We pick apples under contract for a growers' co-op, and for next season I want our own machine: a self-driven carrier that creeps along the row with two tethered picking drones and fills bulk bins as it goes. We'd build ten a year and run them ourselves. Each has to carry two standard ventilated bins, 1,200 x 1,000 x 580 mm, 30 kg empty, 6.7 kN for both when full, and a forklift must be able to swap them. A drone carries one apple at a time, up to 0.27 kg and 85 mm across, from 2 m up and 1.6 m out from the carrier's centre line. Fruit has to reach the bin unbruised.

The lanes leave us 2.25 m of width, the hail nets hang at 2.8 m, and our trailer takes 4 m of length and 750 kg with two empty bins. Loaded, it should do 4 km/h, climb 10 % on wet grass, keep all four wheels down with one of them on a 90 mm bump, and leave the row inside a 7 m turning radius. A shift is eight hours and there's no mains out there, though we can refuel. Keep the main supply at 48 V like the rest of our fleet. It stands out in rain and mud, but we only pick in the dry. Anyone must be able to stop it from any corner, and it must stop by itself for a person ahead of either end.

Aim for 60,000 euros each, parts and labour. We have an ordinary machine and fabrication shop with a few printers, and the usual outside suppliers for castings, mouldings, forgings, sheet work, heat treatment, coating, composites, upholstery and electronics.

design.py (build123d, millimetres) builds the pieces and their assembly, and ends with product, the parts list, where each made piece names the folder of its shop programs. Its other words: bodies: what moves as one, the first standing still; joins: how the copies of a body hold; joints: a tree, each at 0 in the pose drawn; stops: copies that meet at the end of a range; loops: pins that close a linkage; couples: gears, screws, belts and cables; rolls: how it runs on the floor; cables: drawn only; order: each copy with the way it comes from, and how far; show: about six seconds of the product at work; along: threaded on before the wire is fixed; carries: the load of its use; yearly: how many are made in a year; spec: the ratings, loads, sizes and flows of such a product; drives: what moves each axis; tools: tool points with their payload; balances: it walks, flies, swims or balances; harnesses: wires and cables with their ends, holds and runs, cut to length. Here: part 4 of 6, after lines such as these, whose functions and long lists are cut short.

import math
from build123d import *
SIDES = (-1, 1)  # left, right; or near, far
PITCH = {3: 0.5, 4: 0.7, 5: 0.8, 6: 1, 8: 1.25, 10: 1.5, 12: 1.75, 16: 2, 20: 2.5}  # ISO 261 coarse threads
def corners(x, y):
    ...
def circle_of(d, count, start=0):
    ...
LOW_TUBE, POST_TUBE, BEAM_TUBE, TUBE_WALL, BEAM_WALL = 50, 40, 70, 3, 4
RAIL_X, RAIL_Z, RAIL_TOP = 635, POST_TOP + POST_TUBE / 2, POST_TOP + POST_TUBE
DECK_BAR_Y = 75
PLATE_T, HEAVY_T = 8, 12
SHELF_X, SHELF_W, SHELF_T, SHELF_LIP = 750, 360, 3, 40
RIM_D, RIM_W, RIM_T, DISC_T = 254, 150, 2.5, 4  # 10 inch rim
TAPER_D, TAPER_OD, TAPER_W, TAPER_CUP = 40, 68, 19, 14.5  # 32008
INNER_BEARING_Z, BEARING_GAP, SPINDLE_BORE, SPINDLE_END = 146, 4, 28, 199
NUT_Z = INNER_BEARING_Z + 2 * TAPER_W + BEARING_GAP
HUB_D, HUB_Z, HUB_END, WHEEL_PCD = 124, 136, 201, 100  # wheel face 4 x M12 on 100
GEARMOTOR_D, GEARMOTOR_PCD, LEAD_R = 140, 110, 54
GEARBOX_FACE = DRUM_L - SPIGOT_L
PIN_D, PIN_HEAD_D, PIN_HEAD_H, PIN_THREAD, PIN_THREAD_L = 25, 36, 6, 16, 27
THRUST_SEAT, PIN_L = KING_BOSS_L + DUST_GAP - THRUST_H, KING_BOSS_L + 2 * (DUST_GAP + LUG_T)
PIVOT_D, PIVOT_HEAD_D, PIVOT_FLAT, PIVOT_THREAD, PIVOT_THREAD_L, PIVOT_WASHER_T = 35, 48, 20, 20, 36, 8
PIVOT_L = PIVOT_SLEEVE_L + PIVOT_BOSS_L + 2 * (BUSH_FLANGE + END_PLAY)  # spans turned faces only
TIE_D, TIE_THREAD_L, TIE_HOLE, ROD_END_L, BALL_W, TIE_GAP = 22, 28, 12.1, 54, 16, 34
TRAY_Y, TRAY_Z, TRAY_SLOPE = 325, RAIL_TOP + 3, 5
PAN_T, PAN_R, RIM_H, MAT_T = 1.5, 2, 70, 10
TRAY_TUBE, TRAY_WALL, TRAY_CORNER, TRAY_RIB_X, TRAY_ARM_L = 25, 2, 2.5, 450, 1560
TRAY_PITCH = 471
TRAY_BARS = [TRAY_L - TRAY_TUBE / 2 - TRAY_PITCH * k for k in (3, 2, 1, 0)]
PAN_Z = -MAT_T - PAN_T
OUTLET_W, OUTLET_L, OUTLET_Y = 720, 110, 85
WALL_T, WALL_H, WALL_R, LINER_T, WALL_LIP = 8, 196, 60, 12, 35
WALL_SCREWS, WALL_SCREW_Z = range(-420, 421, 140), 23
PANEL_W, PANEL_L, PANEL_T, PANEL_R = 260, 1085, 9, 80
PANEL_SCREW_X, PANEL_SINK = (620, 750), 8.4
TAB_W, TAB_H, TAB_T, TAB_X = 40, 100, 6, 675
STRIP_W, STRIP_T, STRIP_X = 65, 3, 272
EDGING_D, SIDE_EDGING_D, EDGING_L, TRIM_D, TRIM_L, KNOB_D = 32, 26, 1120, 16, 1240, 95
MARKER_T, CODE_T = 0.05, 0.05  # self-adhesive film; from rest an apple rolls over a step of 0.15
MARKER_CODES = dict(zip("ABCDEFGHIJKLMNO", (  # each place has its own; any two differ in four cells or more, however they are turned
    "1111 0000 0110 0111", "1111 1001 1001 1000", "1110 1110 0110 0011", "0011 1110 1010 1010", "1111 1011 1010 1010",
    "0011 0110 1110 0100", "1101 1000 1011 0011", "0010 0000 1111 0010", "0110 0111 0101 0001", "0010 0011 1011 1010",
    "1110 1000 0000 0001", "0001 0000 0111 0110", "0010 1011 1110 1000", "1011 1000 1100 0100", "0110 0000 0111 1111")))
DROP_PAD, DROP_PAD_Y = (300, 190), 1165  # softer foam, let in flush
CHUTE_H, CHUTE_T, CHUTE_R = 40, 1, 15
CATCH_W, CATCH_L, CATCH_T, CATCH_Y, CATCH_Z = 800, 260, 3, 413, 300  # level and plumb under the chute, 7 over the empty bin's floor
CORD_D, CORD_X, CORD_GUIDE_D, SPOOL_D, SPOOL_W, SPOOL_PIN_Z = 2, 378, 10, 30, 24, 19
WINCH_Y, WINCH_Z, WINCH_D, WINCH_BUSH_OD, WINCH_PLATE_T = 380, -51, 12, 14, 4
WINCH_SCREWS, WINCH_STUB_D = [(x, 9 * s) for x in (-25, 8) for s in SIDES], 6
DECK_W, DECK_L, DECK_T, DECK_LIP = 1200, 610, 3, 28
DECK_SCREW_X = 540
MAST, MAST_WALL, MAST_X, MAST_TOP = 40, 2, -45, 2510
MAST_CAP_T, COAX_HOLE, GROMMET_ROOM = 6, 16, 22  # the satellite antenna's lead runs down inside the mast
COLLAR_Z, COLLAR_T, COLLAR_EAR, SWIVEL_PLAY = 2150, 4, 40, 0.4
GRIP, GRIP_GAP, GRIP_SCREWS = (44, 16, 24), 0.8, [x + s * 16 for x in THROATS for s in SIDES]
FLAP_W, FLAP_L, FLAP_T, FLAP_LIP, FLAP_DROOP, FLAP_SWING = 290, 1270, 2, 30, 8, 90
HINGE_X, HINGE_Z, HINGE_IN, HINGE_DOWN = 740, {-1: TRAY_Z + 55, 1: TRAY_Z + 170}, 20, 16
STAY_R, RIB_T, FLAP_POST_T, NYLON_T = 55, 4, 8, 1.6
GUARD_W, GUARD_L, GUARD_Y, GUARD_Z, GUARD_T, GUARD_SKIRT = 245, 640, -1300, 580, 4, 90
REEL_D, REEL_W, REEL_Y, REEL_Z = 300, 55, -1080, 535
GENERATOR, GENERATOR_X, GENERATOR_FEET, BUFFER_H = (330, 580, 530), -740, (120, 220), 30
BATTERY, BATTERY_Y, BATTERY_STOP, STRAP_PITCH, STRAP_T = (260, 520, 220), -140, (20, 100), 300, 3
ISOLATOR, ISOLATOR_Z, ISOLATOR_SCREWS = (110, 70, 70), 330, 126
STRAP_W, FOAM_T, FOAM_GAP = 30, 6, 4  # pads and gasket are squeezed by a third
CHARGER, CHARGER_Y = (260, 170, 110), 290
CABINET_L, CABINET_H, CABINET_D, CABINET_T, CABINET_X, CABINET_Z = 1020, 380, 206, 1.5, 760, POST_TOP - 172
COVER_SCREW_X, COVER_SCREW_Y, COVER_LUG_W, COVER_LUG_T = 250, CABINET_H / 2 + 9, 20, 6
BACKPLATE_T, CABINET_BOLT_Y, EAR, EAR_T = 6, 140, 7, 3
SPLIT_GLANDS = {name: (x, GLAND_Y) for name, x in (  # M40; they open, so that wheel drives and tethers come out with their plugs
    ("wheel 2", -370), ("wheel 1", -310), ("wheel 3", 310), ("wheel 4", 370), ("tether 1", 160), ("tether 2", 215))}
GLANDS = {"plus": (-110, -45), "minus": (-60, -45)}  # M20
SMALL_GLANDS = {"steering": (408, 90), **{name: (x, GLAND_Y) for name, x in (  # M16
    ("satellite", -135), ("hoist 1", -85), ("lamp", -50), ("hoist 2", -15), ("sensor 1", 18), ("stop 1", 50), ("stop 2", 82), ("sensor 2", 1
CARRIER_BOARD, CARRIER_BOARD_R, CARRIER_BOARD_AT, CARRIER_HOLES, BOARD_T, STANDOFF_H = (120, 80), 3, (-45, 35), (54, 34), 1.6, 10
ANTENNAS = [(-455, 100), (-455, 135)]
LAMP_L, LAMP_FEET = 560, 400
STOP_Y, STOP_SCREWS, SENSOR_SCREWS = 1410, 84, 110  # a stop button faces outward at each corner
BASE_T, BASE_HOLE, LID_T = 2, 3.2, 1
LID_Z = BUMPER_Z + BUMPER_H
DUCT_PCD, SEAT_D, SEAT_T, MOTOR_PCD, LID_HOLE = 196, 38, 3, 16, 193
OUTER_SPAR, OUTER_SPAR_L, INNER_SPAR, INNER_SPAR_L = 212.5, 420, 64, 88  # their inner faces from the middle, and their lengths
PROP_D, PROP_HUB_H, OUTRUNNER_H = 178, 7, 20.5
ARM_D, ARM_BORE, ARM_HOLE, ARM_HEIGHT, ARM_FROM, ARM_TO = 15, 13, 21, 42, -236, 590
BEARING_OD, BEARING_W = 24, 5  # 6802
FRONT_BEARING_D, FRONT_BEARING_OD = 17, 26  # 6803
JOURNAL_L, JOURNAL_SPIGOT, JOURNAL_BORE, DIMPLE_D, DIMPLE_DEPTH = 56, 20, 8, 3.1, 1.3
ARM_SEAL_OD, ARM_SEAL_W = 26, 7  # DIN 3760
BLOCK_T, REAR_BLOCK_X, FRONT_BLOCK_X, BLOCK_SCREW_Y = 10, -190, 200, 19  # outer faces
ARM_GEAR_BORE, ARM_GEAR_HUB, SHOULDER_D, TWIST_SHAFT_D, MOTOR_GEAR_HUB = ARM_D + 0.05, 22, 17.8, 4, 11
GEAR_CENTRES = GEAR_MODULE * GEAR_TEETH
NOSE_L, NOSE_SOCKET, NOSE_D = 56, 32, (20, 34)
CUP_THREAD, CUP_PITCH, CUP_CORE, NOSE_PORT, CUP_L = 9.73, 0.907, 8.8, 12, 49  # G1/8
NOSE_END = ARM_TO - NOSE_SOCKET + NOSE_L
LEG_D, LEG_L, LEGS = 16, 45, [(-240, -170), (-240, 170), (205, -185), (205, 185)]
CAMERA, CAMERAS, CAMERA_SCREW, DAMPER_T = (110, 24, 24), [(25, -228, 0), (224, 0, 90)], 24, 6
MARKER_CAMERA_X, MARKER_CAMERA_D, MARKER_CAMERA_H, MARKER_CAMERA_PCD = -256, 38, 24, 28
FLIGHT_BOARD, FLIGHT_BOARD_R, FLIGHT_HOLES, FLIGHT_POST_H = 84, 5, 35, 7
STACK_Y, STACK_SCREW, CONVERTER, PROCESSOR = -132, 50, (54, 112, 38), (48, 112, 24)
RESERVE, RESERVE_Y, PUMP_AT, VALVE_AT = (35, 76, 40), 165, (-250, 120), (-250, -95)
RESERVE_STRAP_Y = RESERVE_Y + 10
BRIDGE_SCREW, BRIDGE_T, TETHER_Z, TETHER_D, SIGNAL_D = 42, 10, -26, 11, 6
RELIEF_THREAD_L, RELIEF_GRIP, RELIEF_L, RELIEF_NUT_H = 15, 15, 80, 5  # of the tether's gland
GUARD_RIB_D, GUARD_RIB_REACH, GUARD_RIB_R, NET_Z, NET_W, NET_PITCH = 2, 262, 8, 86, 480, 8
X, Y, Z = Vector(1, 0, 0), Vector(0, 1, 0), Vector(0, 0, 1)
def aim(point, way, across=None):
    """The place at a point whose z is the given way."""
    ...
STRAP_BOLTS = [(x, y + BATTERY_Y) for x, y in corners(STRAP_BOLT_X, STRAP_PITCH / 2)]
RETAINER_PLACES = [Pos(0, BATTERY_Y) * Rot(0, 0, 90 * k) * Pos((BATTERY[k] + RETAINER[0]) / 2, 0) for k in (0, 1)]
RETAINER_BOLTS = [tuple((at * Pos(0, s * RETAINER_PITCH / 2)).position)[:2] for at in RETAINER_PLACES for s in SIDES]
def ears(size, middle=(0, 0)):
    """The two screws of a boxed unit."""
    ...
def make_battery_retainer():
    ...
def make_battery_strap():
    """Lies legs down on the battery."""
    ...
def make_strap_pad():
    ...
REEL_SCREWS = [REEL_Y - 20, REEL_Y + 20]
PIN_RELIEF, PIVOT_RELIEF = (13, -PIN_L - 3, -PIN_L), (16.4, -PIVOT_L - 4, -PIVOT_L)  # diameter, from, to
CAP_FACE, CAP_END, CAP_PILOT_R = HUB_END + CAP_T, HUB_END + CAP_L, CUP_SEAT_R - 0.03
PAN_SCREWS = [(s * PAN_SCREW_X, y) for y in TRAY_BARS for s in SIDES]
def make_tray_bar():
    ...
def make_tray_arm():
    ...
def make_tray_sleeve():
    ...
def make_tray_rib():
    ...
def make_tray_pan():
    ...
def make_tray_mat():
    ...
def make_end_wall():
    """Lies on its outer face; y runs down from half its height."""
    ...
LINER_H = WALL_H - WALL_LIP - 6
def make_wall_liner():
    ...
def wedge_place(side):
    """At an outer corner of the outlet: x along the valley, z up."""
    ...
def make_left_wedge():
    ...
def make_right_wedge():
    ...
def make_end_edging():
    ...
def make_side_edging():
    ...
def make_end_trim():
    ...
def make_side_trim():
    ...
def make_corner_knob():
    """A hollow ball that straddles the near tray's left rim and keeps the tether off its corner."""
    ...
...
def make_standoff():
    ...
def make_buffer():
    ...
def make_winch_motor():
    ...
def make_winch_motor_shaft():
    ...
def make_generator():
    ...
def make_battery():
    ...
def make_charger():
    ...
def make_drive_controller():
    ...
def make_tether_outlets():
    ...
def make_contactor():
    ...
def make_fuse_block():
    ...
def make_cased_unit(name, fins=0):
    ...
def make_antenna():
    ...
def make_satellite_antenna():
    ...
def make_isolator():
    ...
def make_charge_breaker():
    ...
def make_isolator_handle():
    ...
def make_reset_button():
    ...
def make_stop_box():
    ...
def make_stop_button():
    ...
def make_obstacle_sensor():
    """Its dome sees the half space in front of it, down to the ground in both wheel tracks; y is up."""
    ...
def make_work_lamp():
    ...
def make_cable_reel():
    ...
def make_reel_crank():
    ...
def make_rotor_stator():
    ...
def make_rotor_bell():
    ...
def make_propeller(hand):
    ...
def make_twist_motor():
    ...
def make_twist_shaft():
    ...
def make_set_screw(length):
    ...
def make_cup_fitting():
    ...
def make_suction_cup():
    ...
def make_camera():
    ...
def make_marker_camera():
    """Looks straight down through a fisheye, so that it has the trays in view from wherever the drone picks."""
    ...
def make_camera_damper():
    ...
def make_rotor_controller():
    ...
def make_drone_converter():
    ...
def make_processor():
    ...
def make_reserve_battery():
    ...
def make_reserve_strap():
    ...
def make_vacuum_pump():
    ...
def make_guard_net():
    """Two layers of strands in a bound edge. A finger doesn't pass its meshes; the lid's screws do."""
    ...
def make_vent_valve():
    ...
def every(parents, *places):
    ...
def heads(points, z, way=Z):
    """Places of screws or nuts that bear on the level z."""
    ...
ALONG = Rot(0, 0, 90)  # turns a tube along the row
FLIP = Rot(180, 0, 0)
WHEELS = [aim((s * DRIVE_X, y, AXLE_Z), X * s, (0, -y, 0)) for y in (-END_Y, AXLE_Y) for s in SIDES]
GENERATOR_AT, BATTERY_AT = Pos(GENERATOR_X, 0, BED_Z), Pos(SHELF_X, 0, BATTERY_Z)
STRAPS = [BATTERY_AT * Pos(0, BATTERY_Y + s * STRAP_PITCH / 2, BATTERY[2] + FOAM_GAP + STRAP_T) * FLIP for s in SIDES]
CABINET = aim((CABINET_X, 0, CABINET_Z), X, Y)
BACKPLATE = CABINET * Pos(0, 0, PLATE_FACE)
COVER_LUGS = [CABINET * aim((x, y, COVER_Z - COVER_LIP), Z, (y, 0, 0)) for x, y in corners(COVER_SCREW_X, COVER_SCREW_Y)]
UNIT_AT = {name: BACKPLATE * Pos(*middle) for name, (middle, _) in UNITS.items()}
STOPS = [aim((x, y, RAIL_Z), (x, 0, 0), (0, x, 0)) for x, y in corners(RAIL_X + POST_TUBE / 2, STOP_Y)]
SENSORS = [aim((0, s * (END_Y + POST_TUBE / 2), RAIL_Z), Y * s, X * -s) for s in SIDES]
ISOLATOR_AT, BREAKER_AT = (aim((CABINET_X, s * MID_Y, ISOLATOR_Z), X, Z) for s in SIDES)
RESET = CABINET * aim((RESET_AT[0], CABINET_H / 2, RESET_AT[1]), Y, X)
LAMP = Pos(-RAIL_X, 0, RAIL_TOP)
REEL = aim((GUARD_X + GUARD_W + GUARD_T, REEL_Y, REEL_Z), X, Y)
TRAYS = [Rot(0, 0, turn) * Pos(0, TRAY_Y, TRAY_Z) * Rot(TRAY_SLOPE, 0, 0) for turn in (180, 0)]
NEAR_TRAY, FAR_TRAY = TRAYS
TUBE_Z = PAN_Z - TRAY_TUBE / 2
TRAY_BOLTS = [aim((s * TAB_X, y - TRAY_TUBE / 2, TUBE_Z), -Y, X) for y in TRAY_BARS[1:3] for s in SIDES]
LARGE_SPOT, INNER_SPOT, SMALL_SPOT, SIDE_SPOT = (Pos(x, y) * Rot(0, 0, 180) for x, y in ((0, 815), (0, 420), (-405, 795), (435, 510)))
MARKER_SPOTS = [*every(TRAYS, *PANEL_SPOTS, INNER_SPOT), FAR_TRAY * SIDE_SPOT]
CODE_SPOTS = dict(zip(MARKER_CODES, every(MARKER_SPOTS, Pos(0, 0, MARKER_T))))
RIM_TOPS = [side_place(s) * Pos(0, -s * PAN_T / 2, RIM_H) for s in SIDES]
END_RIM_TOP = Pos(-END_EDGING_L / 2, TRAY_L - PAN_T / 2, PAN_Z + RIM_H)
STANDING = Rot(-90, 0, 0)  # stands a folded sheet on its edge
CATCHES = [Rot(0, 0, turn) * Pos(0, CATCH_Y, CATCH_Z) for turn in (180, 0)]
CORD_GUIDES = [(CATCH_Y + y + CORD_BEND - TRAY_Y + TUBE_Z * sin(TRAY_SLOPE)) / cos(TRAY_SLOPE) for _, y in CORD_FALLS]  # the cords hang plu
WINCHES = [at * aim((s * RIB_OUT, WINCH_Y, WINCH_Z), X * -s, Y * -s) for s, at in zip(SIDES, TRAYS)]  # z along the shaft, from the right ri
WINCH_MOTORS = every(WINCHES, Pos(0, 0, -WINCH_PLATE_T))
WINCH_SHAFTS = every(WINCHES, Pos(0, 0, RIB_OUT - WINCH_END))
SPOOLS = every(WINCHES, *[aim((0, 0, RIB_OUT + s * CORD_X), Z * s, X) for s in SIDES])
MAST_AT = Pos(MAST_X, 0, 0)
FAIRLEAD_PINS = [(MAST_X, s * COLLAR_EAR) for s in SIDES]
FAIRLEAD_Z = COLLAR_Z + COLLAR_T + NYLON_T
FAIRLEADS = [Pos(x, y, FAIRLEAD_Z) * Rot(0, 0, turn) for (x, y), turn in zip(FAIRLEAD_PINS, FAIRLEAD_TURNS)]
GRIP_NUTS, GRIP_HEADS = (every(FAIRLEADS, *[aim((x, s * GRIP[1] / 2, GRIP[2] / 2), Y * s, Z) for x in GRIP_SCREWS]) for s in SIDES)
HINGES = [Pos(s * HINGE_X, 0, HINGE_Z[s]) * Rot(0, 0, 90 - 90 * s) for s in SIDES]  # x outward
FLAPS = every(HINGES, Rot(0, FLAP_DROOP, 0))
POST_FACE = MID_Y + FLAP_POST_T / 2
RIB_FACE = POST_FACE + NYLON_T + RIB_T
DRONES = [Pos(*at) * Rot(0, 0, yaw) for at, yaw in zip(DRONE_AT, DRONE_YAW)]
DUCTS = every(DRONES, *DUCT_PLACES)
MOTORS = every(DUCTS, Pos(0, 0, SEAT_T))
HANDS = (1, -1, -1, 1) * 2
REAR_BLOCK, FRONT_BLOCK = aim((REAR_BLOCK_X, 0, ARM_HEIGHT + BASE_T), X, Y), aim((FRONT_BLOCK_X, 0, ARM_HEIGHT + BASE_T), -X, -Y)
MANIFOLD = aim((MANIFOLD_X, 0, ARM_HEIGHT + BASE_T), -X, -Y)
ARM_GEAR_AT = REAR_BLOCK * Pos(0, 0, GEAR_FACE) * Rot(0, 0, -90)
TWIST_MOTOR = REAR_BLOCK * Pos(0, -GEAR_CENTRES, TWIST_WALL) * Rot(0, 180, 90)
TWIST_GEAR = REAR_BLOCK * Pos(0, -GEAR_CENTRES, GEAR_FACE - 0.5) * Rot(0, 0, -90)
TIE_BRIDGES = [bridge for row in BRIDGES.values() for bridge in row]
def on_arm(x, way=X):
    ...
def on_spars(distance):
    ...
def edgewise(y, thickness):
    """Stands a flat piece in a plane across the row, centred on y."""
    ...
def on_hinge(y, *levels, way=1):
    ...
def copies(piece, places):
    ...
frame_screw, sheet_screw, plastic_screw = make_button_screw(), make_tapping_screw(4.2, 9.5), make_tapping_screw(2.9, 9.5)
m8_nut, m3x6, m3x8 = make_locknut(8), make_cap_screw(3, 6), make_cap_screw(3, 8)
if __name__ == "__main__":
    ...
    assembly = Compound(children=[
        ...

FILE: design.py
        *copies(make_bolt(12, 35), every(WHEELS, *heads(circle_of(WHEEL_PCD, 4), CAP_FACE + DISC_T))),  # Wheel bolt
        *copies(make_hub_cap(), WHEELS),  # Hub cap

        *copies(make_buffer(), every([GENERATOR_AT], *heads(corners(*GENERATOR_FEET), 0))),  # Generator mount
        *copies(m8_nut, every([GENERATOR_AT], *heads(corners(*GENERATOR_FEET), -SHELF_T, -Z))),  # Mount nut
        GENERATOR_AT * Pos(0, 0, BUFFER_H) * make_generator(),  # Generator-1
        BATTERY_AT * Pos(0, BATTERY_Y, 0) * make_battery(),  # Battery-1
        *copies(make_battery_strap(), STRAPS),  # Battery strap
        *copies(make_strap_pad(), every(STRAPS, Pos(0, 0, STRAP_T))),  # Strap pad
        *copies(make_bolt(8, 20), every([BATTERY_AT], *heads(STRAP_BOLTS, STRAP_T))),  # Strap bolt
        *copies(m8_nut, every([BATTERY_AT], *heads(STRAP_BOLTS, -SHELF_T, -Z))),  # Strap nut
        *copies(make_battery_retainer(), every([BATTERY_AT], *RETAINER_PLACES)),  # Battery retainer
        *copies(make_bolt(8, 25), every([BATTERY_AT], *heads(RETAINER_BOLTS, PLATE_T))),  # Retainer bolt
        *copies(m8_nut, every([BATTERY_AT], *heads(RETAINER_BOLTS, -SHELF_T, -Z))),  # Retainer nut
        BATTERY_AT * Pos(0, CHARGER_Y, 0) * make_charger(),  # Charger-1
        *copies(frame_screw, every([BATTERY_AT], *heads(ears(CHARGER, (0, CHARGER_Y)), EAR_T))),  # Charger screw
        ISOLATOR_AT * make_isolator(),  # Isolator-1
        ISOLATOR_AT * make_isolator_handle(),  # Isolator handle-1
        BREAKER_AT * make_charge_breaker(),  # Charge breaker-1
        *copies(frame_screw, every([ISOLATOR_AT, BREAKER_AT], *heads(circle_of(ISOLATOR_SCREWS, 2), EAR_T))),  # Isolator screw
        REEL * make_cable_reel(),  # Cable reel-1
        REEL * make_reel_crank(),  # Reel grip-1
        *copies(make_bolt(8, 16), every([REEL], *heads([(y - REEL_Y, 0) for y in REEL_SCREWS], -GUARD_T, -Z))),  # Reel bolt
        *copies(make_stop_box(), STOPS),  # Stop box
        *copies(make_stop_button(), STOPS),  # Stop button
        *copies(frame_screw, every(STOPS, *heads(circle_of(STOP_SCREWS, 2), EAR_T))),  # Stop box screw
        *copies(make_obstacle_sensor(), SENSORS),  # Obstacle sensor
        *copies(frame_screw, every(SENSORS, *heads(circle_of(SENSOR_SCREWS, 2), EAR_T))),  # Sensor screw
        LAMP * make_work_lamp(),  # Work lamp-1
        *copies(frame_screw, every([LAMP], *heads(circle_of(LAMP_FEET, 2, 90), EAR_T))),  # Lamp screw

        CABINET * make_cabinet_shell(),  # Cabinet shell-1
        *copies(make_cabinet_end(), [CABINET * aim((s * (CABINET_L - CABINET_T) / 2 - CABINET_T / 2, 0, 0), X, Y) for s in SIDES]),  # Cabinet end
        CABINET * Pos(0, 0, CABINET_D) * make_cabinet_rim(),  # Cabinet rim-1
        *copies(make_cabinet_lug(), every(COVER_LUGS, Pos(0, 0, -COVER_LUG_T))),  # Cabinet lug
        CABINET * Pos(0, 0, COVER_Z) * FLIP * make_cabinet_cover(),  # Cabinet cover-1
        *copies(make_cover_lug(), COVER_LUGS),  # Cover lug
        CABINET * Pos(0, 0, COVER_Z - CABINET_T - FOAM_T) * make_cover_gasket(),  # Cover gasket-1
        *copies(make_cap_screw(5, 12), every(COVER_LUGS, Pos(0, 0, COVER_LUG_T))),  # Cover screw
        CABINET * Pos(0, 0, CABINET_T) * make_backplate(),  # Backplate-1
        *copies(make_ring(8.7, 14, 1), every([BACKPLATE], *heads(CABINET_BOLTS, 0))),  # Cabinet washer
        *copies(make_bolt(8, 60), every([BACKPLATE], *heads(CABINET_BOLTS, 1))),  # Cabinet bolt
        *copies(m8_nut, every([CABINET], *heads(CABINET_BOLTS, -POST_TUBE, -Z))),  # Cabinet nut
        *copies(make_gland(40, TETHER_D), every([CABINET], *heads(SPLIT_GLANDS.values(), 0, -Z))),  # Split gland
        *copies(make_gland(20, 10), every([CABINET], *heads(GLANDS.values(), 0, -Z))),  # Gland
        *copies(make_gland(16, SIGNAL_D), every([CABINET], *heads(SMALL_GLANDS.values(), 0, -Z))),  # Small gland
        *copies(make_antenna(), [CABINET * aim((x, CABINET_H / 2, z), Y, X) for x, z in ANTENNAS]),  # Antenna
        *copies(make_thin_nut(10), [CABINET * aim((x, CABINET_H / 2 - CABINET_T, z), -Y, X) for x, z in ANTENNAS]),  # Antenna nut
        RESET * make_reset_button(),  # Reset button-1
        RESET * Pos(0, 0, -CABINET_T) * FLIP * make_thin_nut(22),  # Reset button nut-1

        *copies(make_drive_controller(), [UNIT_AT["near drives"], UNIT_AT["far drives"]]),  # Drive controller
        *copies(make_contactor(), [UNIT_AT["traction contactor"], UNIT_AT["tether contactor"]]),  # Contactor
        UNIT_AT["fuses"] * make_fuse_block(),  # Fuse block-1
        UNIT_AT["outlets"] * make_tether_outlets(),  # Tether outlets-1
        UNIT_AT["computer"] * make_cased_unit("computer", 10),  # Computer-1
        UNIT_AT["relay"] * make_cased_unit("relay"),  # Safety relay-1
        UNIT_AT["converter"] * make_cased_unit("converter", 4),  # Logic converter-1
        *copies(make_cased_unit("traction precharger"), [UNIT_AT["traction precharger"], UNIT_AT["tether precharger"]]),  # Precharger
        *copies(make_cap_screw(4, 8), every([BACKPLATE], *heads(UNIT_SCREWS, EAR_T))),  # Unit screw
        *copies(make_standoff(), every([BACKPLATE], *heads(BOARD_POSTS, 0))),  # Standoff
        BACKPLATE * Pos(*CARRIER_BOARD_AT, STANDOFF_H) * make_carrier_board(),  # Carrier board-1
        *copies(m3x6, every([BACKPLATE], *heads(BOARD_POSTS, STANDOFF_H + BOARD_T))),  # Carrier board screw

        Pos(0, 0, TRAY_Z) * ALONG * FLIP * make_deck(),  # Deck-1
        Pos(MAST_X, 0, RAIL_TOP) * make_grommet(10, COAX_HOLE, DECK_T),  # Deck grommet-1
        *copies(frame_screw, heads(corners(DECK_SCREW_X, DECK_BAR_Y), TRAY_Z)),  # Deck screw
        Pos(MAST_X, 0, TRAY_Z) * make_mast_foot(),  # Mast foot-1
        *copies(make_bolt(8, 25), every([MAST_AT], *heads(FOOT_HOLES, MAST_FROM))),  # Mast bolt
        aim((MAST_X, 0, (MAST_FROM + MAST_TOP) / 2), X, Z) * make_mast(),  # Mast-1
        Pos(MAST_X, 0, MAST_TOP) * make_mast_cap(),  # Mast cap-1
        Pos(MAST_X, 0, MAST_TOP + MAST_CAP_T) * make_satellite_antenna(),  # Satellite antenna-1
        Pos(MAST_X, 0, COLLAR_Z) * make_mast_collar(),  # Mast collar-1
        *copies(make_fairlead(), FAIRLEADS),  # Fairlead
        *copies(make_fairlead_cap(), FAIRLEADS),  # Fairlead cap
        *copies(make_cap_screw(5, 25), GRIP_HEADS),  # Grip screw
        *copies(make_locknut(5), GRIP_NUTS),  # Grip nut
        *copies(make_ring(8.4, 16, NYLON_T), every(FAIRLEADS, Pos(0, 0, -NYLON_T), Pos(0, 0, GRIP[2] + SWIVEL_PLAY))),  # Fairlead washer
        *copies(make_bolt(8, 45), heads(FAIRLEAD_PINS, FAIRLEAD_Z + GRIP[2] + SWIVEL_PLAY + NYLON_T)),  # Fairlead bolt
        *copies(m8_nut, heads(FAIRLEAD_PINS, COLLAR_Z, -Z)),  # Fairlead nut
        *copies(make_flap(), every(FLAPS, Pos(-HINGE_IN, 0, HINGE_DOWN + FLAP_T) * FLIP)),  # Flap
        *copies(make_flap_rib(), every(FLAPS, *[edgewise(s * (RIB_FACE - RIB_T / 2), RIB_T) for s in SIDES])),  # Flap rib
        *copies(make_ring(8.4, 16, NYLON_T), every(HINGES, *on_hinge(POST_FACE, 0, -STAY_R))),  # Flap washer
        *copies(make_bolt(8, 25), every(HINGES, *on_hinge(RIB_FACE, 0))),  # Flap bolt
        *copies(m8_nut, every(HINGES, *on_hinge(POST_FACE - FLAP_POST_T, 0, way=-1))),  # Flap nut
        *copies(make_star_knob(), every(HINGES, *on_hinge(RIB_FACE, -STAY_R))),  # Stay knob

        *copies(make_tray_bar(), every(TRAYS, *[Pos(0, y, TUBE_Z) for y in TRAY_BARS[::3]])),  # Tray bar
        *copies(make_tray_arm(), every(TRAYS, *[Pos(0, y, TUBE_Z) for y in TRAY_BARS[1:3]])),  # Tray arm
        *copies(make_tray_rib(), every(TRAYS, *[Pos(s * TRAY_RIB_X, y + TRAY_PITCH / 2, TUBE_Z) * ALONG for y in TRAY_BARS[:3] for s in SIDES])),  # Tray rib
        *copies(make_tray_sleeve(), every(every(TRAYS, *TRAY_BOLTS), Pos(0, 0, -TRAY_TUBE))),  # Tray sleeve
        *copies(make_bolt(8, 45), every(every(TRAYS, *TRAY_BOLTS), Pos(0, 0, TAB_T))),  # Tray bolt
        *copies(m8_nut, every(every(TRAYS, *TRAY_BOLTS), Pos(0, 0, -TRAY_TUBE) * FLIP)),  # Tray nut
        *copies(make_tray_pan(), every(TRAYS, Pos(0, 0, PAN_Z))),  # Tray pan
        *copies(sheet_screw, every(TRAYS, *heads(PAN_SCREWS, -MAT_T))),  # Pan screw
        *copies(make_tray_mat(), every(TRAYS, Pos(0, 0, -MAT_T))),  # Tray mat
        *copies(make_end_wall(), every(TRAYS, Pos(0, -WALL_T, PAN_Z + WALL_H / 2) * STANDING)),  # End wall
        *copies(make_tapping_screw(4.2, 13), every(TRAYS, *[aim((x, -WALL_T, PAN_Z + WALL_SCREW_Z), -Y, X) for x in WALL_SCREWS])),  # Wall screw
        *copies(make_wall_liner(), every(TRAYS, Pos(0, 0, PAN_Z + WALL_LIP + LINER_H / 2) * STANDING)),  # Wall liner
        *copies(make_left_wedge(), every(TRAYS, wedge_place(-1))),  # Left wedge
        *copies(make_right_wedge(), every(TRAYS, wedge_place(1))),  # Right wedge
        NEAR_TRAY * END_RIM_TOP * make_end_edging(),  # End edging-1
        *copies(make_side_edging(), [NEAR_TRAY * rim * Pos(EDGING_D / 2 + 3, 0, 0) for rim in RIM_TOPS]),  # Side edging
        NEAR_TRAY * RIM_TOPS[1] * Pos(EDGING_L + (EDGING_D + KNOB_D) / 2 + 4, 0, 0) * make_corner_knob(),  # Corner knob-1
        FAR_TRAY * END_RIM_TOP * make_end_trim(),  # End trim-1
        *copies(make_side_trim(), [FAR_TRAY * rim * Pos(TRIM_D / 2 + 2, 0, 0) for rim in RIM_TOPS]),  # Side trim
        *copies(make_strip(), every(TRAYS, *[Pos(s * STRIP_X, 0, 0) for s in SIDES])),  # Strip
        *copies(make_wall_strip(), [NEAR_TRAY * aim((s * STRIP_X, LINER_T + STRIP_T, PAN_Z + WALL_H), -Y, -Z) for s in SIDES]),  # Wall strip
        *copies(make_left_marker_panel(), every(TRAYS, side_place(-1))),  # Left marker panel
        *copies(make_right_marker_panel(), every(TRAYS, side_place(1))),  # Right marker panel
        *copies(make_panel_screw(), every(TRAYS, *heads([(s * x, y) for s in SIDES for y in TRAY_BARS[1:3] for x in PANEL_SCREW_X], PAN_Z + PANEL_T))),  # Panel screw
        *copies(make_marker_backing(), MARKER_SPOTS),  # Marker backing
        CODE_SPOTS["A"] * make_marker("A"),  # Marker A-1
        CODE_SPOTS["B"] * make_marker("B"),  # Marker B-1
        CODE_SPOTS["C"] * make_marker("C"),  # Marker C-1
        CODE_SPOTS["D"] * make_marker("D"),  # Marker D-1
        CODE_SPOTS["E"] * make_marker("E"),  # Marker E-1
        CODE_SPOTS["F"] * make_marker("F"),  # Marker F-1
        CODE_SPOTS["G"] * make_marker("G"),  # Marker G-1
        CODE_SPOTS["H"] * make_marker("H"),  # Marker H-1
        CODE_SPOTS["I"] * make_marker("I"),  # Marker I-1
        CODE_SPOTS["J"] * make_marker("J"),  # Marker J-1
        CODE_SPOTS["K"] * make_marker("K"),  # Marker K-1
        CODE_SPOTS["L"] * make_marker("L"),  # Marker L-1
        CODE_SPOTS["M"] * make_marker("M"),  # Marker M-1
        CODE_SPOTS["N"] * make_marker("N"),  # Marker N-1
        CODE_SPOTS["O"] * make_marker("O"),  # Marker O-1
        *copies(make_large_backing(), every(TRAYS, LARGE_SPOT)),  # Large backing
        NEAR_TRAY * LARGE_SPOT * Pos(0, 0, MARKER_T) * make_large_marker(),  # Large marker-1
        FAR_TRAY * LARGE_SPOT * Pos(0, 0, MARKER_T) * make_far_large_marker(),  # Far large marker-1
        NEAR_TRAY * SMALL_SPOT * make_small_backing(),  # Small backing-1
        NEAR_TRAY * SMALL_SPOT * Pos(0, 0, MARKER_T) * make_small_marker(),  # Small marker-1
        *copies(make_drop_pad(), every(TRAYS, Pos(0, DROP_PAD_Y, -MAT_T))),  # Drop pad
        *copies(make_chute(), every(TRAYS, Pos(0, OUTLET_Y - OUTLET_L / 2, -CHUTE_H / 2) * STANDING)),  # Chute
        *copies(make_catch_plate(), CATCHES),  # Catch plate
        *copies(make_catch_cushion(), every(CATCHES, Pos(0, 0, CATCH_T))),  # Catch cushion
        *copies(make_cord_guide(), every(TRAYS, *[aim((s * RIB_IN, y, TUBE_Z), X * -s, Y) for s, y in zip(2 * SIDES, CORD_GUIDES)])),  # Cord guide
        *copies(make_winch_plate(), every(WINCHES, Pos(0, 0, -WINCH_PLATE_T), Pos(0, 0, 2 * RIB_OUT))),  # Winch plate
        *copies(make_winch_motor(), WINCH_MOTORS),  # Winch motor
        *copies(make_winch_motor_shaft(), WINCH_MOTORS),  # Winch motor shaft
        *copies(m3x8, every(WINCHES, *heads(WINCH_SCREWS, 0))),  # Winch motor screw
        *copies(make_flanged_bush(WINCH_D + 0.1, WINCH_BUSH_OD, 9, 20, 1), every(WINCHES, Pos(0, 0, 2 * RIB_OUT + WINCH_PLATE_T) * FLIP)),  # Winch bush
        *copies(make_winch_shaft(), WINCH_SHAFTS),  # Winch shaft
        *copies(make_set_screw(4), every(WINCH_SHAFTS, aim((WINCH_D / 2 + 0.5, 0, WINCH_SCREW_Z), X, Y))),  # Winch set screw
        *copies(make_cord_spool(), SPOOLS),  # Cord spool
        *copies(make_spring_pin(), every(SPOOLS, aim((0, 0, SPOOL_PIN_Z), X, Y))),  # Spool pin

        *copies(make_drone_plate(), DRONES),  # Drone plate
        *copies(make_inner_spar(), on_spars(INNER_SPAR)),  # Inner spar
        *copies(make_outer_spar(), on_spars(OUTER_SPAR)),  # Outer spar
        *copies(make_bumper(), DRONES),  # Bumper
        *copies(make_drone_lid(), every(DRONES, Pos(0, 0, LID_Z))),  # Drone lid
        *copies(make_duct(), DUCTS),  # Duct
        *copies(make_duct_inlet(), DUCTS),  # Duct inlet
        *copies(plastic_screw, every(DRONES, *heads(LID_SCREWS, LID_Z + LID_T))),  # Lid screw
        *copies(plastic_screw, every(DRONES, *heads(DUCT_SCREWS, 0, -Z))),  # Duct screw
        *copies(make_rotor_stator(), MOTORS),  # Rotor motor stator
        *copies(make_rotor_bell(), MOTORS),  # Rotor motor bell
        *copies(m3x6, every(DUCTS, *heads(circle_of(MOTOR_PCD, 4), 0, -Z))),  # Rotor motor screw
        *copies(make_propeller(1), [at * Pos(0, 0, OUTRUNNER_H) for at, hand in zip(MOTORS, HANDS) if hand > 0]),  # Propeller CCW
        *copies(make_propeller(-1), [at * Pos(0, 0, OUTRUNNER_H) for at, hand in zip(MOTORS, HANDS) if hand < 0]),  # Propeller CW
        *copies(make_locknut(5), every(MOTORS, Pos(0, 0, OUTRUNNER_H + PROP_HUB_H))),  # Propeller nut
        *copies(make_rear_bearing_block(), every(DRONES, REAR_BLOCK)),  # Rear bearing block
        *copies(make_front_bearing_block(), every(DRONES, FRONT_BLOCK)),  # Front bearing block
        *copies(make_vacuum_manifold(), every(DRONES, MANIFOLD)),  # Vacuum manifold
        *copies(plastic_screw, every(DRONES, *heads(BLOCK_SCREWS, 0, -Z))),  # Block screw
        *copies(make_ring(18, BEARING_OD, BEARING_W), every(DRONES, REAR_BLOCK)),  # Arm bearing outer ring
        *copies(make_ring(ARM_D, 17.9, BEARING_W), every(DRONES, REAR_BLOCK)),  # Arm bearing inner ring
        *copies(make_ring(20, FRONT_BEARING_OD, BEARING_W), every(DRONES, FRONT_BLOCK)),  # Front bearing outer ring
        *copies(make_ring(FRONT_BEARING_D, 19.9, BEARING_W), every(DRONES, FRONT_BLOCK)),  # Front bearing inner ring
        *copies(make_lip_seal(ARM_D, ARM_SEAL_OD, ARM_SEAL_W), every(DRONES, MANIFOLD * Pos(0, 0, ARM_SEAL_W) * FLIP)),  # Arm seal
        *copies(make_arm_tube(), every(DRONES, on_arm(ARM_FROM + JOURNAL_L))),  # Arm tube
        *copies(make_arm_journal(), every(DRONES, on_arm(ARM_FROM))),  # Arm journal
        *copies(make_arm_collar(), every(DRONES, on_arm(FRONT_BLOCK_X))),  # Arm collar
        *copies(make_arm_nose(), every(DRONES, on_arm(ARM_TO - NOSE_SOCKET))),  # Arm nose
        *copies(make_nose_insert(), every(DRONES, on_arm(ARM_TO - NOSE_SOCKET))),  # Nose insert
        *copies(make_cup_fitting(), every(DRONES, on_arm(NOSE_END, -X))),  # Cup fitting
        *copies(make_suction_cup(), every(DRONES, on_arm(NOSE_END, -X))),  # Suction cup
        *copies(make_arm_gear(), every(DRONES, ARM_GEAR_AT)),  # Arm gear
        *copies(make_set_screw(5), every(DRONES, ARM_GEAR_AT * aim((-ARM_GEAR_HUB / 2, 0, SET_SCREW_Z), -X, Y))),  # Arm set screw
        *copies(make_motor_gear(), every(DRONES, TWIST_GEAR)),  # Motor gear
        *copies(make_set_screw(4), every(DRONES, TWIST_GEAR * aim((-MOTOR_GEAR_HUB / 2, 0, SET_SCREW_Z), -X, Y))),  # Gear set screw
        *copies(make_twist_motor(), every(DRONES, TWIST_MOTOR * Rot(0, 0, 90))),  # Twist motor
        *copies(make_twist_shaft(), every(DRONES, TWIST_MOTOR)),  # Twist motor shaft
        *copies(m3x6, every(every(DRONES, REAR_BLOCK), *heads([(s * 8.5, -GEAR_CENTRES) for s in SIDES], 0, -Z))),  # Twist motor screw
        *copies(make_vacuum_pump(), every(DRONES, Pos(*PUMP_AT, BASE_T))),  # Vacuum pump
        *copies(make_vent_valve(), every(DRONES, Pos(*VALVE_AT, BASE_T))),  # Vent valve
        *copies(m3x8, every(DRONES, *heads(AIR_SCREWS, 0, -Z))),  # Pump screw
        *copies(make_leg(), every(DRONES, *heads(LEGS, 0, -Z))),  # Leg
        *copies(make_tether_bridge(), DRONES),  # Tether bridge
        *copies(make_tether_gland(), every(DRONES, aim((0, BRIDGE_T / 2, TETHER_Z), Y, X))),  # Tether gland
        *copies(make_gland_nut(20, 26), every(DRONES, aim((0, -BRIDGE_T / 2, TETHER_Z), -Y, X))),  # Tether gland nut
        *copies(plastic_screw, every(DRONES, *heads(LEGS + BRIDGE_SCREWS, BASE_T))),  # Leg screw
        *copies(make_camera_damper(), every(every(DRONES, *CAMERA_PLACES), Pos(0, 0, -DAMPER_T))),  # Camera damper
        *copies(make_camera(), every(every(DRONES, *CAMERA_PLACES), Pos(0, 0, -DAMPER_T))),  # Camera
        *copies(make_cap_screw(3, 12), every(DRONES, *heads(CAMERA_SCREWS, BASE_T))),  # Camera screw
        *copies(make_marker_camera(), every(DRONES, Pos(MARKER_CAMERA_X, 0, 0))),  # Marker camera
        *copies(m3x8, every(DRONES, *heads(MARKER_CAMERA_SCREWS, BASE_T))),  # Marker camera screw
        *copies(make_rotor_controller(), DRONES),  # Rotor controller
        *copies(m3x8, every(DRONES, *heads(ESC_SCREWS, BASE_T))),  # Controller screw
        *copies(make_drone_converter(), every(DRONES, Pos(0, STACK_Y, 0))),  # Drone converter
        *copies(make_processor(), every(DRONES, Pos(0, STACK_Y, BASE_T))),  # Vision processor
        *copies(make_cap_screw(3, 12), every(DRONES, *heads(STACK_SCREWS, -4, -Z))),  # Converter screw
        *copies(make_reserve_battery(), every(DRONES, Pos(0, RESERVE_Y, BASE_T))),  # Reserve battery
        *copies(make_reserve_strap(), every(DRONES, Pos(0, RESERVE_STRAP_Y, 0))),  # Reserve strap
        *copies(make_board_carrier(), every(DRONES, Pos(0, 0, BASE_T))),  # Board carrier
        *copies(make_flight_board(), every(DRONES, Pos(0, 0, BASE_T + FLIGHT_POST_H))),  # Flight board
        *copies(make_tapping_screw(2.9, 8), every(DRONES, *heads(corners(FLIGHT_HOLES, FLIGHT_HOLES), BASE_T + FLIGHT_POST_H + BOARD_T))),  # Flight board screw
        *copies(make_guard_hub(), every(DRONES, Pos(0, 0, LID_Z + LID_T))),  # Guard hub
        *copies(make_guard_foot(), every(DRONES, *heads(circle_of(2 * GUARD_RIB_REACH, 8, RIB_ANGLES[0]), LID_Z + LID_T))),  # Guard foot
        *copies(make_guard_rib(), every(DRONES, *[Pos(0, 0, LID_Z + LID_T + RIB_H) * Rot(0, 0, angle) for angle in RIB_ANGLES])),  # Guard rib
        *copies(make_guard_net(), every(DRONES, Pos(0, 0, NET_Z))),  # Guard net
    ])


# The product

def n(piece, *numbers):
    return [f"{piece}-{k}" for k in numbers]


def of(piece, count, k=0):
    """The copies of a piece in the k-th of several like assemblies, which have `count` each."""
    return n(piece, *range(k * count + 1, (k + 1) * count + 1))


def each(k, *pieces):
    """Pieces, or (piece, count), of the k-th like assembly."""
    return [copy for piece in pieces for copy in of(*(piece if isinstance(piece, tuple) else (piece, 1)), k)]


def spot(place, x=0, y=0, z=0):
    return [round(v, 3) for v in (place * Pos(x, y, z)).position]


def way(place, direction=Z):
    return [round(v, 6) for v in (place * Pos(*direction)).position - place.position]


def made(material, finish, *names):
    return {name: {"folder": name.lower().replace(" ", "_").replace("-", "_"), "material": material, "finish": finish} for name in names}


def standard(designation, *names):
    return {name: {"bought": designation} for name in names}


def unit(designation, material, **parts):
    """A bought unit; each part is (finish, grams)."""
    return {name.replace("_", " "): {"bought": designation, "material": material, "finish": finish, "grams": grams} for name, (finish, grams) in parts.items()}


def threads(d, points, start, end, male=False, pitch=None):
    return [{"male": male, "d": d, "pitch": pitch or PITCH[d], "from": [x, y, start], "to": [x, y, end]} for x, y in points]


NAVY, BLUE, SKY, PALE = "#1c3373 paint", "#1668b0 paint", "#5db9ea plastic", "#c9cbd0 paint"
STEEL, ALLOY, SHEET_ALLOY = "structural steel S355", "aluminium 6061-T6", "aluminium 5052-H32"
CENTRE = [(0, 0)]

pieces = {
    **made(STEEL, NAVY, "Crossbar", "Outrigger", "End bar", "Sill", "Far sill", "Nose sill", "Conduit", "Upright", "Cabinet post", "Top rail", "Top bar", "Deck bar", "Brace",
           "Far brace", "Pivot beam", "Beam cap", "Pivot sleeve", "Latch bracket", "Lashing lug", "Drive plate", "Tray tab", "Low flap post", "High flap post", "Mast pad",
           "Battery stop", "Tie bridge", "Axle beam", "Rock stop", "Kingpin lug", "Ram bracket", "Pivot boss", "Kingpin boss", "Pin keeper", "Steering post", "Knuckle rib",
           "Steering arm", "Post sleeve", "Pad stub", "Pad plate"),
    **made("mild steel S235", NAVY, "Generator shelf", "Battery shelf"),
    **made("mild steel S235", "black paint", "Wheel guard", "Battery strap", "Battery retainer"),
    **made(STEEL, "#1f55a5 paint", "Mast", "Mast foot", "Mast collar", "Mast cap"),
    **made(STEEL, "zinc steel", "Tie rod"),
    **made("alloy steel 42CrMo4", "blackened steel", "Kingpin", "Pivot pin"),
    **made("steel C45", "zinc steel", "Spindle", "Drive cap"),
    **made("stainless steel 304", "stainless steel", "Pad shim"),
    **made("acetal (POM)", "black plastic", "Rubbing pad"),
    **made("steel DC01", PALE, "Cabinet shell", "Cabinet end", "Cabinet rim", "Cabinet cover"),
    **made("mild steel S235", PALE, "Cabinet lug", "Cover lug"),
    **made(ALLOY, "aluminium", "Drum", "Hub", "Bin guide", "Bin chock", "Backplate", "Arm gear", "Arm journal", "Nose insert", "Winch shaft"),
    **made(ALLOY, "black anodised", "Arm tube", "Arm collar"),
    **made("aluminium 6063-T6", NAVY, "Tray bar", "Tray arm", "Tray rib", "Tray sleeve", "Cord guide"),
    **made(SHEET_ALLOY, NAVY, "Winch plate"),
    **made(SHEET_ALLOY, "aluminium", "Bin rail", "Guide lead-in", "Catch plate"),
    **made(SHEET_ALLOY, "#666b78 paint", "Tray pan"),
    **made(SHEET_ALLOY, "#7fa3d2 paint", "Deck"),
    **made(SHEET_ALLOY, BLUE, "Flap", "Flap rib"),
    **made("spring steel", "black paint", "Guard rib"),
    **made("foam", "#6c7f9f plastic", "Tray mat", "Left wedge", "Right wedge"),
    **made("foam", "#55555f plastic", "Wall liner"),
    **made("foam", "black plastic", "Cover gasket", "Strap pad", "Catch cushion"),
    **made("foam", SKY, "End edging", "Side edging", "Strip", "Wall strip", "Bumper"),
    **made("foam", "#b4c6dc plastic", "End trim", "Side trim"),
    **made("foam", "#4c9cc6 plastic", "Drop pad"),
    **made("fabric", "black fabric", "Chute"),
    **made("ASA", "#e6e1e2 plastic", "End wall"),
    **made("plywood", "#ecdcd6 paint", "Left marker panel", "Right marker panel"),
    **made("PET", "white plastic", "Marker backing", "Large backing", "Small backing"),
    **made("PET", "#3a3a42 plastic", *[f"Marker {letter}" for letter in MARKER_CODES], "Large marker", "Far large marker", "Small marker"),
    **made("PET", "#85888f plastic", "Drone lid"),
    **made("phenolic laminate", "#26262a plastic", "Drone plate", "Inner spar", "Outer spar"),
    **made("PA12", "white plastic", "Duct", "Duct inlet", "Tether bridge", "Guard hub", "Guard foot"),

    **made("PA12", "black plastic", "Rear bearing block", "Front bearing block", "Vacuum manifold", "Leg", "Board carrier", "Cord spool", "Fairlead", "Fairlead cap"),
    **made("ABS", "black plastic", "Arm nose"),
    **made("PA12", SKY, "Corner knob"),
    **made("brass C360", "brass", "Motor gear"),
    **made("rubber EPDM", "black rubber", "Camera damper"),
    **made("FR4", "green", "Carrier board", "Flight board"),
    **made(STEEL, NAVY, "Near drive plate", "Tube cap"),

    **standard("ISO7380 M5x12", "Rail screw", "Charger screw", "Isolator screw", "Stop box screw", "Sensor screw", "Lamp screw", "Deck screw"),
    **standard("ISO4762 M5x12", "Cover screw"),
    **standard("ISO4762 M5x25", "Grip screw"),
    **standard("ISO7040 M5", "Grip nut"),
    **standard("TAPPING 4.2x9.5", "Pan screw"),
    **standard("TAPPING 4.2x13", "Wall screw"),
    **standard("TAPPING 2.9x9.5", "Duct screw", "Block screw", "Leg screw", "Lid screw"),
    **standard("TAPPING 2.9x8", "Flight board screw"),
    **standard("ISO4762 M8x25", "Drum screw", "Spindle screw"),
    **standard("ISO4762 M4x8", "Unit screw"),
    **standard("ISO4762 M3x6", "Carrier board screw", "Rotor motor screw", "Twist motor screw"),
    **standard("ISO4762 M3x8", "Pump screw", "Controller screw", "Marker camera screw", "Winch motor screw"),
    **standard("ISO4762 M3x12", "Camera screw", "Converter screw"),
    **standard("ISO10642 M6x25", "Gearbox screw"),
    **standard("ISO10642 M6x20", "Drive cap screw", "Pad screw"),
    **standard("ISO4026 M3x4", "Gear set screw", "Winch set screw"),
    **standard("ISO4026 M3x5", "Arm set screw"),
    **standard("ISO4017 M8x16", "Reel bolt"),
    **standard("ISO4017 M8x20", "Strap bolt", "Latch screw"),
    **standard("ISO4017 M8x25", "Mast bolt", "Flap bolt", "Retainer bolt"),
    **standard("ISO4017 M8x45", "Tray bolt", "Fairlead bolt"),
    **standard("ISO4017 M8x60", "Cabinet bolt"),
    **standard("ISO4017 M12x35", "Wheel bolt"),
    **standard("ISO4017 M12x55", "Eye screw"),
    **standard("ISO7040 M8", "Mount nut", "Strap nut", "Retainer nut", "Cabinet nut", "Fairlead nut", "Flap nut", "Tray nut"),
    **standard("ISO7040 M12", "Eye nut"),
    **standard("ISO7040 M16", "Kingpin nut"),
    **standard("ISO7040 M20", "Pivot nut"),
    **standard("ISO4035 M12", "Tie rod nut"),
    **standard("ISO4035 M10x0.75", "Antenna nut"),
    **standard("NYLON M8", "Fairlead washer", "Flap washer"),
    **standard("BEARING 6802", "Arm bearing outer ring", "Arm bearing inner ring"),
    **standard("BEARING 6803", "Front bearing outer ring", "Front bearing inner ring"),
    "Propeller nut": {"bought": "ISO7040 M5", "finish": "red paint"},
    **unit("round spacer M12 x 8, bore 12.2, outside 20, steel", "steel", Eye_spacer=("zinc steel", 12)),
    **unit("bonded seal M8, 8.7 x 14 x 1, nitrile, 400 bar", "steel", Cabinet_washer=("zinc steel", 0.6)),
    **unit("snap-on cap 60 x 15, with inner bead", "polyethylene", Hub_cap=("black plastic", 8)),
    **unit("hook-and-loop strap 10 x 200", "webbing", Reserve_strap=("black fabric", 2)),
    **unit("weld-on earthing stud M6 with contact collar", "steel", Earth_stud=("nickel", 6)),
    **unit("heavy washer 17 x 40 x 3", "steel", Kingpin_washer=("zinc steel", 24)),
    **unit("heavy washer 21 x 44 x 8", "steel", Pivot_washer=("zinc steel", 74)),
    **unit("shim ring DIN 988, 25 x 35 x 1.8, chosen from a set of 1.0 to 2.5", "steel", Kingpin_shim=("ground steel", 6.7)),
    **unit("O-ring 42 x 2.5, nbr", "rubber", Upper_dust_ring=("black rubber", 0.9)),
    **unit("O-ring 35 x 2.5, nbr", "rubber", Lower_dust_ring=("black rubber", 0.7)),
    **unit("straight cone grease nipple with M6 thread", "steel", Grease_nipple=("zinc steel", 3.1)),
    **unit("slotted spring pin ISO 8752 3 x 20, heavy duty, 6.32 kN", "spring steel", Spool_pin=("blackened steel", 0.7)),
    **unit("flanged nylon bush, bore 12, 14 across, 9 long", "PA6", Winch_bush=("grey plastic", 0.8)),
    **unit("spring bolt 20, throw 90, with hold-open notch", "steel", Bin_latch=("zinc steel", 720), Bin_latch_bolt=("zinc steel", 810)),
    **unit("countersunk tapping screw ISO 14586 ST4.2 x 19", "stainless steel", Panel_screw=("stainless steel", 1.6)),
    **unit("hexagon standoff M3 x 10, male and female", "brass", Standoff=("nickel", 2)),
    **unit("tube end plug or cap, plug for tube 50 x 50 x 1-3", "polyethylene", Crossbar_plug=("black plastic", 14)),
    **unit("tube end plug or cap, plug for tube 40 x 40 x 3", "polyethylene", Rail_plug=("black plastic", 9)),
    **unit("flanged bronze bush with grease pockets, bore 35, 39 across, 26 long", "bronze", Pivot_bush=("bronze", 58)),
    **unit("wrapped bush 25 x 28 x 25", "bronze", Kingpin_bush=("bronze", 24)),
    **unit("thrust ball bearing ISO 104, bore 25, 42 across, 11 high", "bearing steel 100Cr6", Thrust_bearing_race=("ground steel", 37), Thrust_bearing_washer=("ground steel", 23)),
    **unit("taper roller bearing 32008, 40 x 68 x 19", "bearing steel 100Cr6", Hub_bearing_outer_ring=("ground steel", 89), Hub_bearing_inner_ring=("ground steel", 181)),
    **unit("rotary shaft seal 50 x 72 x 8, type A, nbr", "rubber", Hub_seal=("black rubber", 37)),
    **unit("rotary shaft seal 15 x 26 x 7, type A, nbr", "rubber", Arm_seal=("black rubber", 5.5)),
    **unit("self-locking slotted nut M40 x 1.5", "steel", Spindle_nut=("zinc steel", 85)),
    **unit("rod end ISO 12240-4, series K, M12 stud, sealed", "steel", Rod_end=("zinc steel", 72), Rod_end_ball=("ground steel", 24)),
    **unit("star knob 40, M8 x 16 stud", "PA6", Stay_knob=("black plastic", 28)),
    **unit("slit sealing grommet for hole 36, cable 11, wall 8, IP67", "rubber", Grommet=("black rubber", 13)),
    **unit("open grommet for hole 16, bore 10, wall 3", "rubber", Deck_grommet=("black rubber", 1.1)),
    **unit("push-in nylon end bush for conduit 20 x 2, bore 14", "PA6", Conduit_bush=("black plastic", 0.8)),
    **unit("split cable gland M40 x 1.5 with slit insert for cable 11, IP66", "PC", Split_gland=("black plastic", 45)),
    **unit("cable gland M20 x 1.5, nylon", "PA6", Gland=("black plastic", 10)),
    **unit("strain-relief cable gland M20 x 1.5, long thread, with spiral bend protector, cable 7 to 13, 130 N", "PA6", Tether_gland=("black plastic", 19)),
    **unit("lock nut M20 x 1.5, nylon", "PA6", Tether_gland_nut=("black plastic", 2)),
    **unit("cable gland M16 x 1.5, nylon", "PA6", Small_gland=("black plastic", 7)),
    **unit("rubber buffer mount 40 x 30 M8, two studs 23 mm", "steel and rubber", Generator_mount=("black rubber", 93)),
    **unit("ventilated bulk bin 1200 x 1000 x 580", "HDPE", Bin=("#585c68 plastic", 30000)),
    **unit("pneumatic wheel 22 x 8-10, chevron tread, steel rim 4 x 100", "rubber", Tyre=("black rubber", 7000)),
    **unit("pneumatic wheel 22 x 8-10, chevron tread, steel rim 4 x 100", "steel", Rim=("black paint", 4000)),
    **unit("flat brushless planetary gear motor 48 V, 1 kW, gearbox 60:1, 175 N m, IP65, splined shaft, with enclosed spring brake and encoder", "steel",
           Wheel_gearbox=("grey paint", 2900), Wheel_gearbox_shaft=("steel", 1700), Wheel_motor_stator=("black paint", 2500), Wheel_motor_rotor=("steel", 1100),
           Wheel_brake=("zinc steel", 700), Wheel_encoder=("black plastic", 30)),
    **unit("electric linear actuator 48 V, 4500 N, 45 mm/s, stroke 200, IP66, with ball eyes, load brake, CAN drive and absolute position sensor", "aluminium",
           Steering_actuator=("black paint", 3600), Steering_actuator_rod=("chrome", 750), Steering_actuator_ball=("ground steel", 24)),
    **unit("petrol inverter generator 230 V, 4 kW, with 16 A breaker, 30 mA residual-current device, earth stud and full tank", "plastic", Generator=("#303238 plastic", 55000)),
    **unit("LiFePO4 battery 48 V, 100 Ah, with BMS protection, thermistors, 150 A fuse and shrouded sockets", "steel", Battery=("black paint", 44000)),
    **unit("enclosed two-pole battery isolator switch 48 V, 200 A, with padlockable handle, IP65", "PC", Isolator=("grey plastic", 620), Isolator_handle=("red plastic", 35)),
    **unit("enclosed two-pole DC circuit breaker 125 V, 80 A, 10 kA, unpolarised, lockable, IP65", "PC", Charge_breaker=("grey plastic", 480)),
    **unit("push button 22 mm, 24 V, 1 NO, IP67, with leads", "PA6", Reset_button=("blue plastic", 30)),
    **unit("lock nut M22 x 1.5, nylon", "PA6", Reset_button_nut=("black plastic", 3)),
    **unit("sealed battery charger 230 V to 48 V, 3.3 kW, 64 A, IP66, earth stud, two fused inlets with changeover, and a drive interlock contact that mains on the second opens", "aluminium", Charger=("aluminium", 6000)),
    **unit("mains cable reel 300, 15 m of 3 x 2.5 mm2, 16 A, wall mounted, with 30 mA residual-current plug and thermal cut-out", "PP", Cable_reel=("black plastic", 2800), Reel_grip=("#b02a3a plastic", 25)),
    **unit("emergency stop box with fixing lugs and two M12 sockets, 2 NC, IP67", "PC", Stop_box=("yellow plastic", 140), Stop_button=("red plastic", 25)),
    **unit("three-dimensional safety lidar 24 V, 8 W, field 180 x 180 degrees to 4 m, two safety outputs, IP67", "aluminium", Obstacle_sensor=("black plastic", 550)),
    **unit("worm gear motor 24 V 10 rpm, 1 N m, 46 x 32, shaft 6 mm, with encoder", "steel", Winch_motor=("zinc steel", 150), Winch_motor_shaft=("steel", 8)),
    **unit("LED work lamp 24 V, 18 W, IP67", "PC", Work_lamp=("white plastic", 450)),
    **unit("screw-mount antenna, 698 to 2700 MHz, with coaxial lead", "ASA", Antenna=("black plastic", 15)),
    **unit("screw-mount GNSS antenna, with coaxial lead", "ASA", Satellite_antenna=("#c4d8ec plastic", 45)),
    **unit("two-channel brushless motor controller 48 V, 2 x 60 A, CAN, brake outputs, fused 10 A auxiliary outlet", "aluminium", Drive_controller=("black anodised", 1500)),
    **unit("sealed contactor 48 V, 150 A, coil 24 V with suppressor", "PBT", Contactor=("black plastic", 380)),
    **unit("precharge module 48 V, 22 ohm, with leads; its isolated 24 V input starts it, and is passed to the coil once the load is within 5 V", "aluminium", Precharger=("black anodised", 70)),
    **unit("fuse block 58 V with minus bar, fuses 100 A, 100 A, 7.5 A, 3 A and 3 A", "PBT", Fuse_block=("#802020 plastic", 600)),
    **unit("tether supply, two isolated bus converters 48 V to 96 V, 98 %, with electronic fuses, 20 A without end and 30 A for 5 s, insulation monitor and network switch", "aluminium",
           Tether_outlets=("grey paint", 1800)),
    **unit("fanless vision computer 24 V, 60 W, with radio and satellite receiver", "aluminium", Computer=("black anodised", 1000)),
    **unit("two-channel safety relay 24 V, with five inputs, monitored reset, radio stop and delayed contact", "PA6", Safety_relay=("yellow plastic", 260)),
    **unit("DC-DC converter 48 V to 24 V, 150 W", "aluminium", Logic_converter=("aluminium", 280)),
    **unit("brushless outrunner motor with leads, stator 28 x 6.5, 24 V, 1300 KV, 38 A, 20 N thrust", "aluminium and steel", Rotor_motor_stator=("copper", 26.3), Rotor_motor_bell=("#b8323c paint", 20.7)),
    **unit("propeller 7 x 4, three blades, anticlockwise", "PC", Propeller_CCW=("#e8dcdc plastic", 8)),
    **unit("propeller 7 x 4, three blades, clockwise", "PC", Propeller_CW=("#e8dcdc plastic", 8)),
    **unit("gear motor 25 mm, 12 V, 47:1, 100 rpm, 0.5 N m at 0.9 A, encoder", "steel", Twist_motor=("zinc steel", 98), Twist_motor_shaft=("steel", 2)),
    **unit("bellows suction cup 40 mm, 2.5 folds, silicone, vulcanised on a G1/8 male fitting, 42 N", "brass", Cup_fitting=("nickel", 12.3)),
    **unit("bellows suction cup 40 mm, 2.5 folds, silicone, vulcanised on a G1/8 male fitting, 42 N", "silicone rubber", Suction_cup=("black rubber", 9.9)),
    **unit("diaphragm vacuum pump 12 V, 7 W, 8 L/min, 55 kPa, with water-repellent membrane filter on its inlet", "ABS", Vacuum_pump=("grey plastic", 85)),
    **unit("solenoid vent valve 12 V, 1 W, with pressure sensor", "PBT", Vent_valve=("black plastic", 22)),
    **unit("stereo depth camera, USB, 5 V, 2 W", "aluminium", Camera=("dark grey paint", 60)),
    **unit("fisheye camera, 200 degrees, global shutter, USB, 5 V, 1 W", "ABS", Marker_camera=("black plastic", 28)),
    **unit("four-channel sensorless speed controller 6S, 4 x 45 A, supply outlet fused 1.5 A", "aluminium", Rotor_controller=("black anodised", 25)),
    **unit("tether air module, DC-DC converter 96 V to 24 V, 2.5 kW, with processor outlet fused 1.5 A, 6S balancing charger 25.2 V 1 A with thermistor input, PMBus, "
           "and reserve changeover that a hardware timer opens after 15 s", "aluminium", Drone_converter=("aluminium", 340)),
    **unit("vision processor module 24 V, 10 W, with heat sink", "aluminium", Vision_processor=("black anodised", 110)),
    **unit("lithium polymer pack 6S, 1050 mAh, 120 C, with protection, thermistor and balance lead", "plastic", Reserve_battery=("grey plastic", 180)),
    **unit("guard net, mesh 8, cut to size and bound", "PA6", Guard_net=("#b8b8bc plastic", 20)),
}
pieces["Bin"]["prop"] = True
pieces["Suction cup"]["flexible"] = pieces["Guard net"]["flexible"] = pieces["Reserve strap"]["flexible"] = pieces["Spool pin"]["flexible"] = True

for piece, cut in {
    "Low flap post": threads(8, [(0, -STAY_R)], 0, FLAP_POST_T),
    "High flap post": threads(8, [(0, -STAY_R)], 0, FLAP_POST_T),
    "Kingpin": threads(PIN_THREAD, CENTRE, PIN_RELIEF[1], -PIN_L - PIN_THREAD_L, True),
    "Pivot pin": threads(PIVOT_THREAD, CENTRE, PIVOT_RELIEF[1], -PIVOT_L - PIVOT_THREAD_L, True),
    "Grease nipple": threads(6, CENTRE, 0, -5.5, True),
    "Split gland": threads(40, CENTRE, 0, -8, True, 1.5),
    "Satellite antenna": threads(12, CENTRE, 0, -10, True, 1),
    "Reset button": threads(22, CENTRE, 0, -14, True, 1.5),
    "Reset button nut": threads(22, CENTRE, 0, 11, pitch=1.5),
    "Winch motor": threads(3, WINCH_SCREWS, 0, -5),
    "Marker camera": threads(3, circle_of(MARKER_CAMERA_PCD, 2, 90), 0, -7.5),
    "Spindle": threads(TAPER_D, CENTRE, NUT_Z, SPINDLE_END, True, 1.5),
    "Spindle nut": threads(TAPER_D, CENTRE, 0, 9, pitch=1.5),
    "Panel screw": threads(4.2, CENTRE, -2.1, -19, True, -1.4),
    "Standoff": threads(3, CENTRE, 0, -5, True) + threads(3, CENTRE, STANDOFF_H, STANDOFF_H - 7),
    "Stay knob": threads(8, CENTRE, 0, -16, True),
    "Gland": threads(20, CENTRE, 0, -8, True, 1.5),
    "Tether gland": threads(20, CENTRE, 0, -RELIEF_THREAD_L, True, 1.5),
    "Tether gland nut": threads(20, CENTRE, 0, RELIEF_NUT_H, pitch=1.5),
    "Small gland": threads(16, CENTRE, 0, -8, True, 1.5),
    "Antenna": threads(10, CENTRE, 0, -10, True, 0.75),
    "Generator mount": threads(8, CENTRE, 0, -23, True) + threads(8, CENTRE, BUFFER_H, BUFFER_H + 23, True),
    "Generator": threads(8, corners(*GENERATOR_FEET), 0, 27),
    "Cable reel": threads(8, [(y - REEL_Y, 0) for y in REEL_SCREWS], 0, 16),
    "Wheel gearbox": threads(6, circle_of(GEARMOTOR_PCD, 4), GEARBOX_FACE, GEARBOX_FACE - 15),
    "Rod end": [{"male": True, "d": 12, "pitch": PITCH[12], "from": [20, 0, 0], "to": [ROD_END_L, 0, 0]}],
    "Rotor motor stator": threads(3, circle_of(MOTOR_PCD, 4), 0, 3.5),
    "Rotor motor bell": threads(5, CENTRE, OUTRUNNER_H, OUTRUNNER_H + 14, True),
    "Twist motor": threads(3, circle_of(17, 2), 0, -5),
    "Cup fitting": threads(CUP_THREAD, CENTRE, 0, 7.5, True, CUP_PITCH),
    "Camera": threads(3, circle_of(2 * CAMERA_SCREW, 2), 0, -6),
    "Rotor controller": threads(3, ESC_SCREWS, 0, -8),
    "Vision processor": threads(3, [(x, y - STACK_Y) for x, y in STACK_SCREWS], 0, 8),
    "Vacuum pump": threads(3, circle_of(24, 2, 90), 0, 7.5),
    "Vent valve": threads(3, circle_of(24, 2, 90), 0, 7.5),
}.items():
    pieces[piece]["threads"] = cut

bodies = {"frame": ["Crossbar-1"]}
joins, joints, couples, drives, stops, order = [], [], [], [], [], []


def join(how, first, *others):
    joins.extend([first, other, how] for other in others)


def hinge(name, on, copies_moved, at, axis, **more):
    bodies[name] = copies_moved
    joints.append({"name": name, "type": "hinge", "on": on, "moves": name, "at": list(at), "axis": list(axis), **more})


def put(names, direction=None, travel=60):
    step = {"put": [names] if isinstance(names, str) else names}
    return step if direction is None else {**step, "from": list(direction), "travel": travel}


def lead_in(names, *moves):
    """A step with several straight moves, from the place outward."""
    return {**put(names), "path": [list(move) for move in moves]}


def group(name, *steps):
    return {"group": name, "steps": list(steps)}


def bridges(face):
    return [f"Tie bridge-{k + 1}" for k, (_, _, out, _) in enumerate(TIE_BRIDGES) if out == face]


def capped(sill, caps, end):
    """The two like sills get their caps on the bench, and go into the jig."""
    return [step for tube, cap in zip(of(sill, 2), n("Tube cap", *caps)) for step in (group(f"capped {tube}", put(tube), put(cap, end)), put(f"@capped {tube}", Z, 100))]


def wheel_drive(k):
    """A wheel's drive is built on the bench and screwed to its plate."""
    out, back, cups, cones = way(WHEELS[k]), way(WHEELS[k], -Z), of("Hub bearing outer ring", 2, k), of("Hub bearing inner ring", 2, k)
    return [
        group(f"drive {k + 1}", put(each(k, "Spindle")),
              put(each(k, "Wheel gearbox", "Wheel gearbox shaft", "Wheel motor stator", "Wheel motor rotor", "Wheel brake", "Wheel encoder"), back, 130),
              put(of("Gearbox screw", 4, k), out), put(each(k, "Drum"), back, 140), put(of("Spindle screw", 4, k), out),
              group(f"hub {k + 1}", put(each(k, "Hub")), put(cups[0], back), put(cups[1], out), put(cones[0], back), put(each(k, "Hub seal"), back)),
              put(f"@hub {k + 1}", out, 120), put(cones[1], out, 80), put(each(k, "Spindle nut"), out), put(each(k, "Drive cap"), out), put(of("Drive cap screw", 2, k), out)),
        put(f"@drive {k + 1}", out, 300), put(of("Drum screw", 4, k), back, 80)]
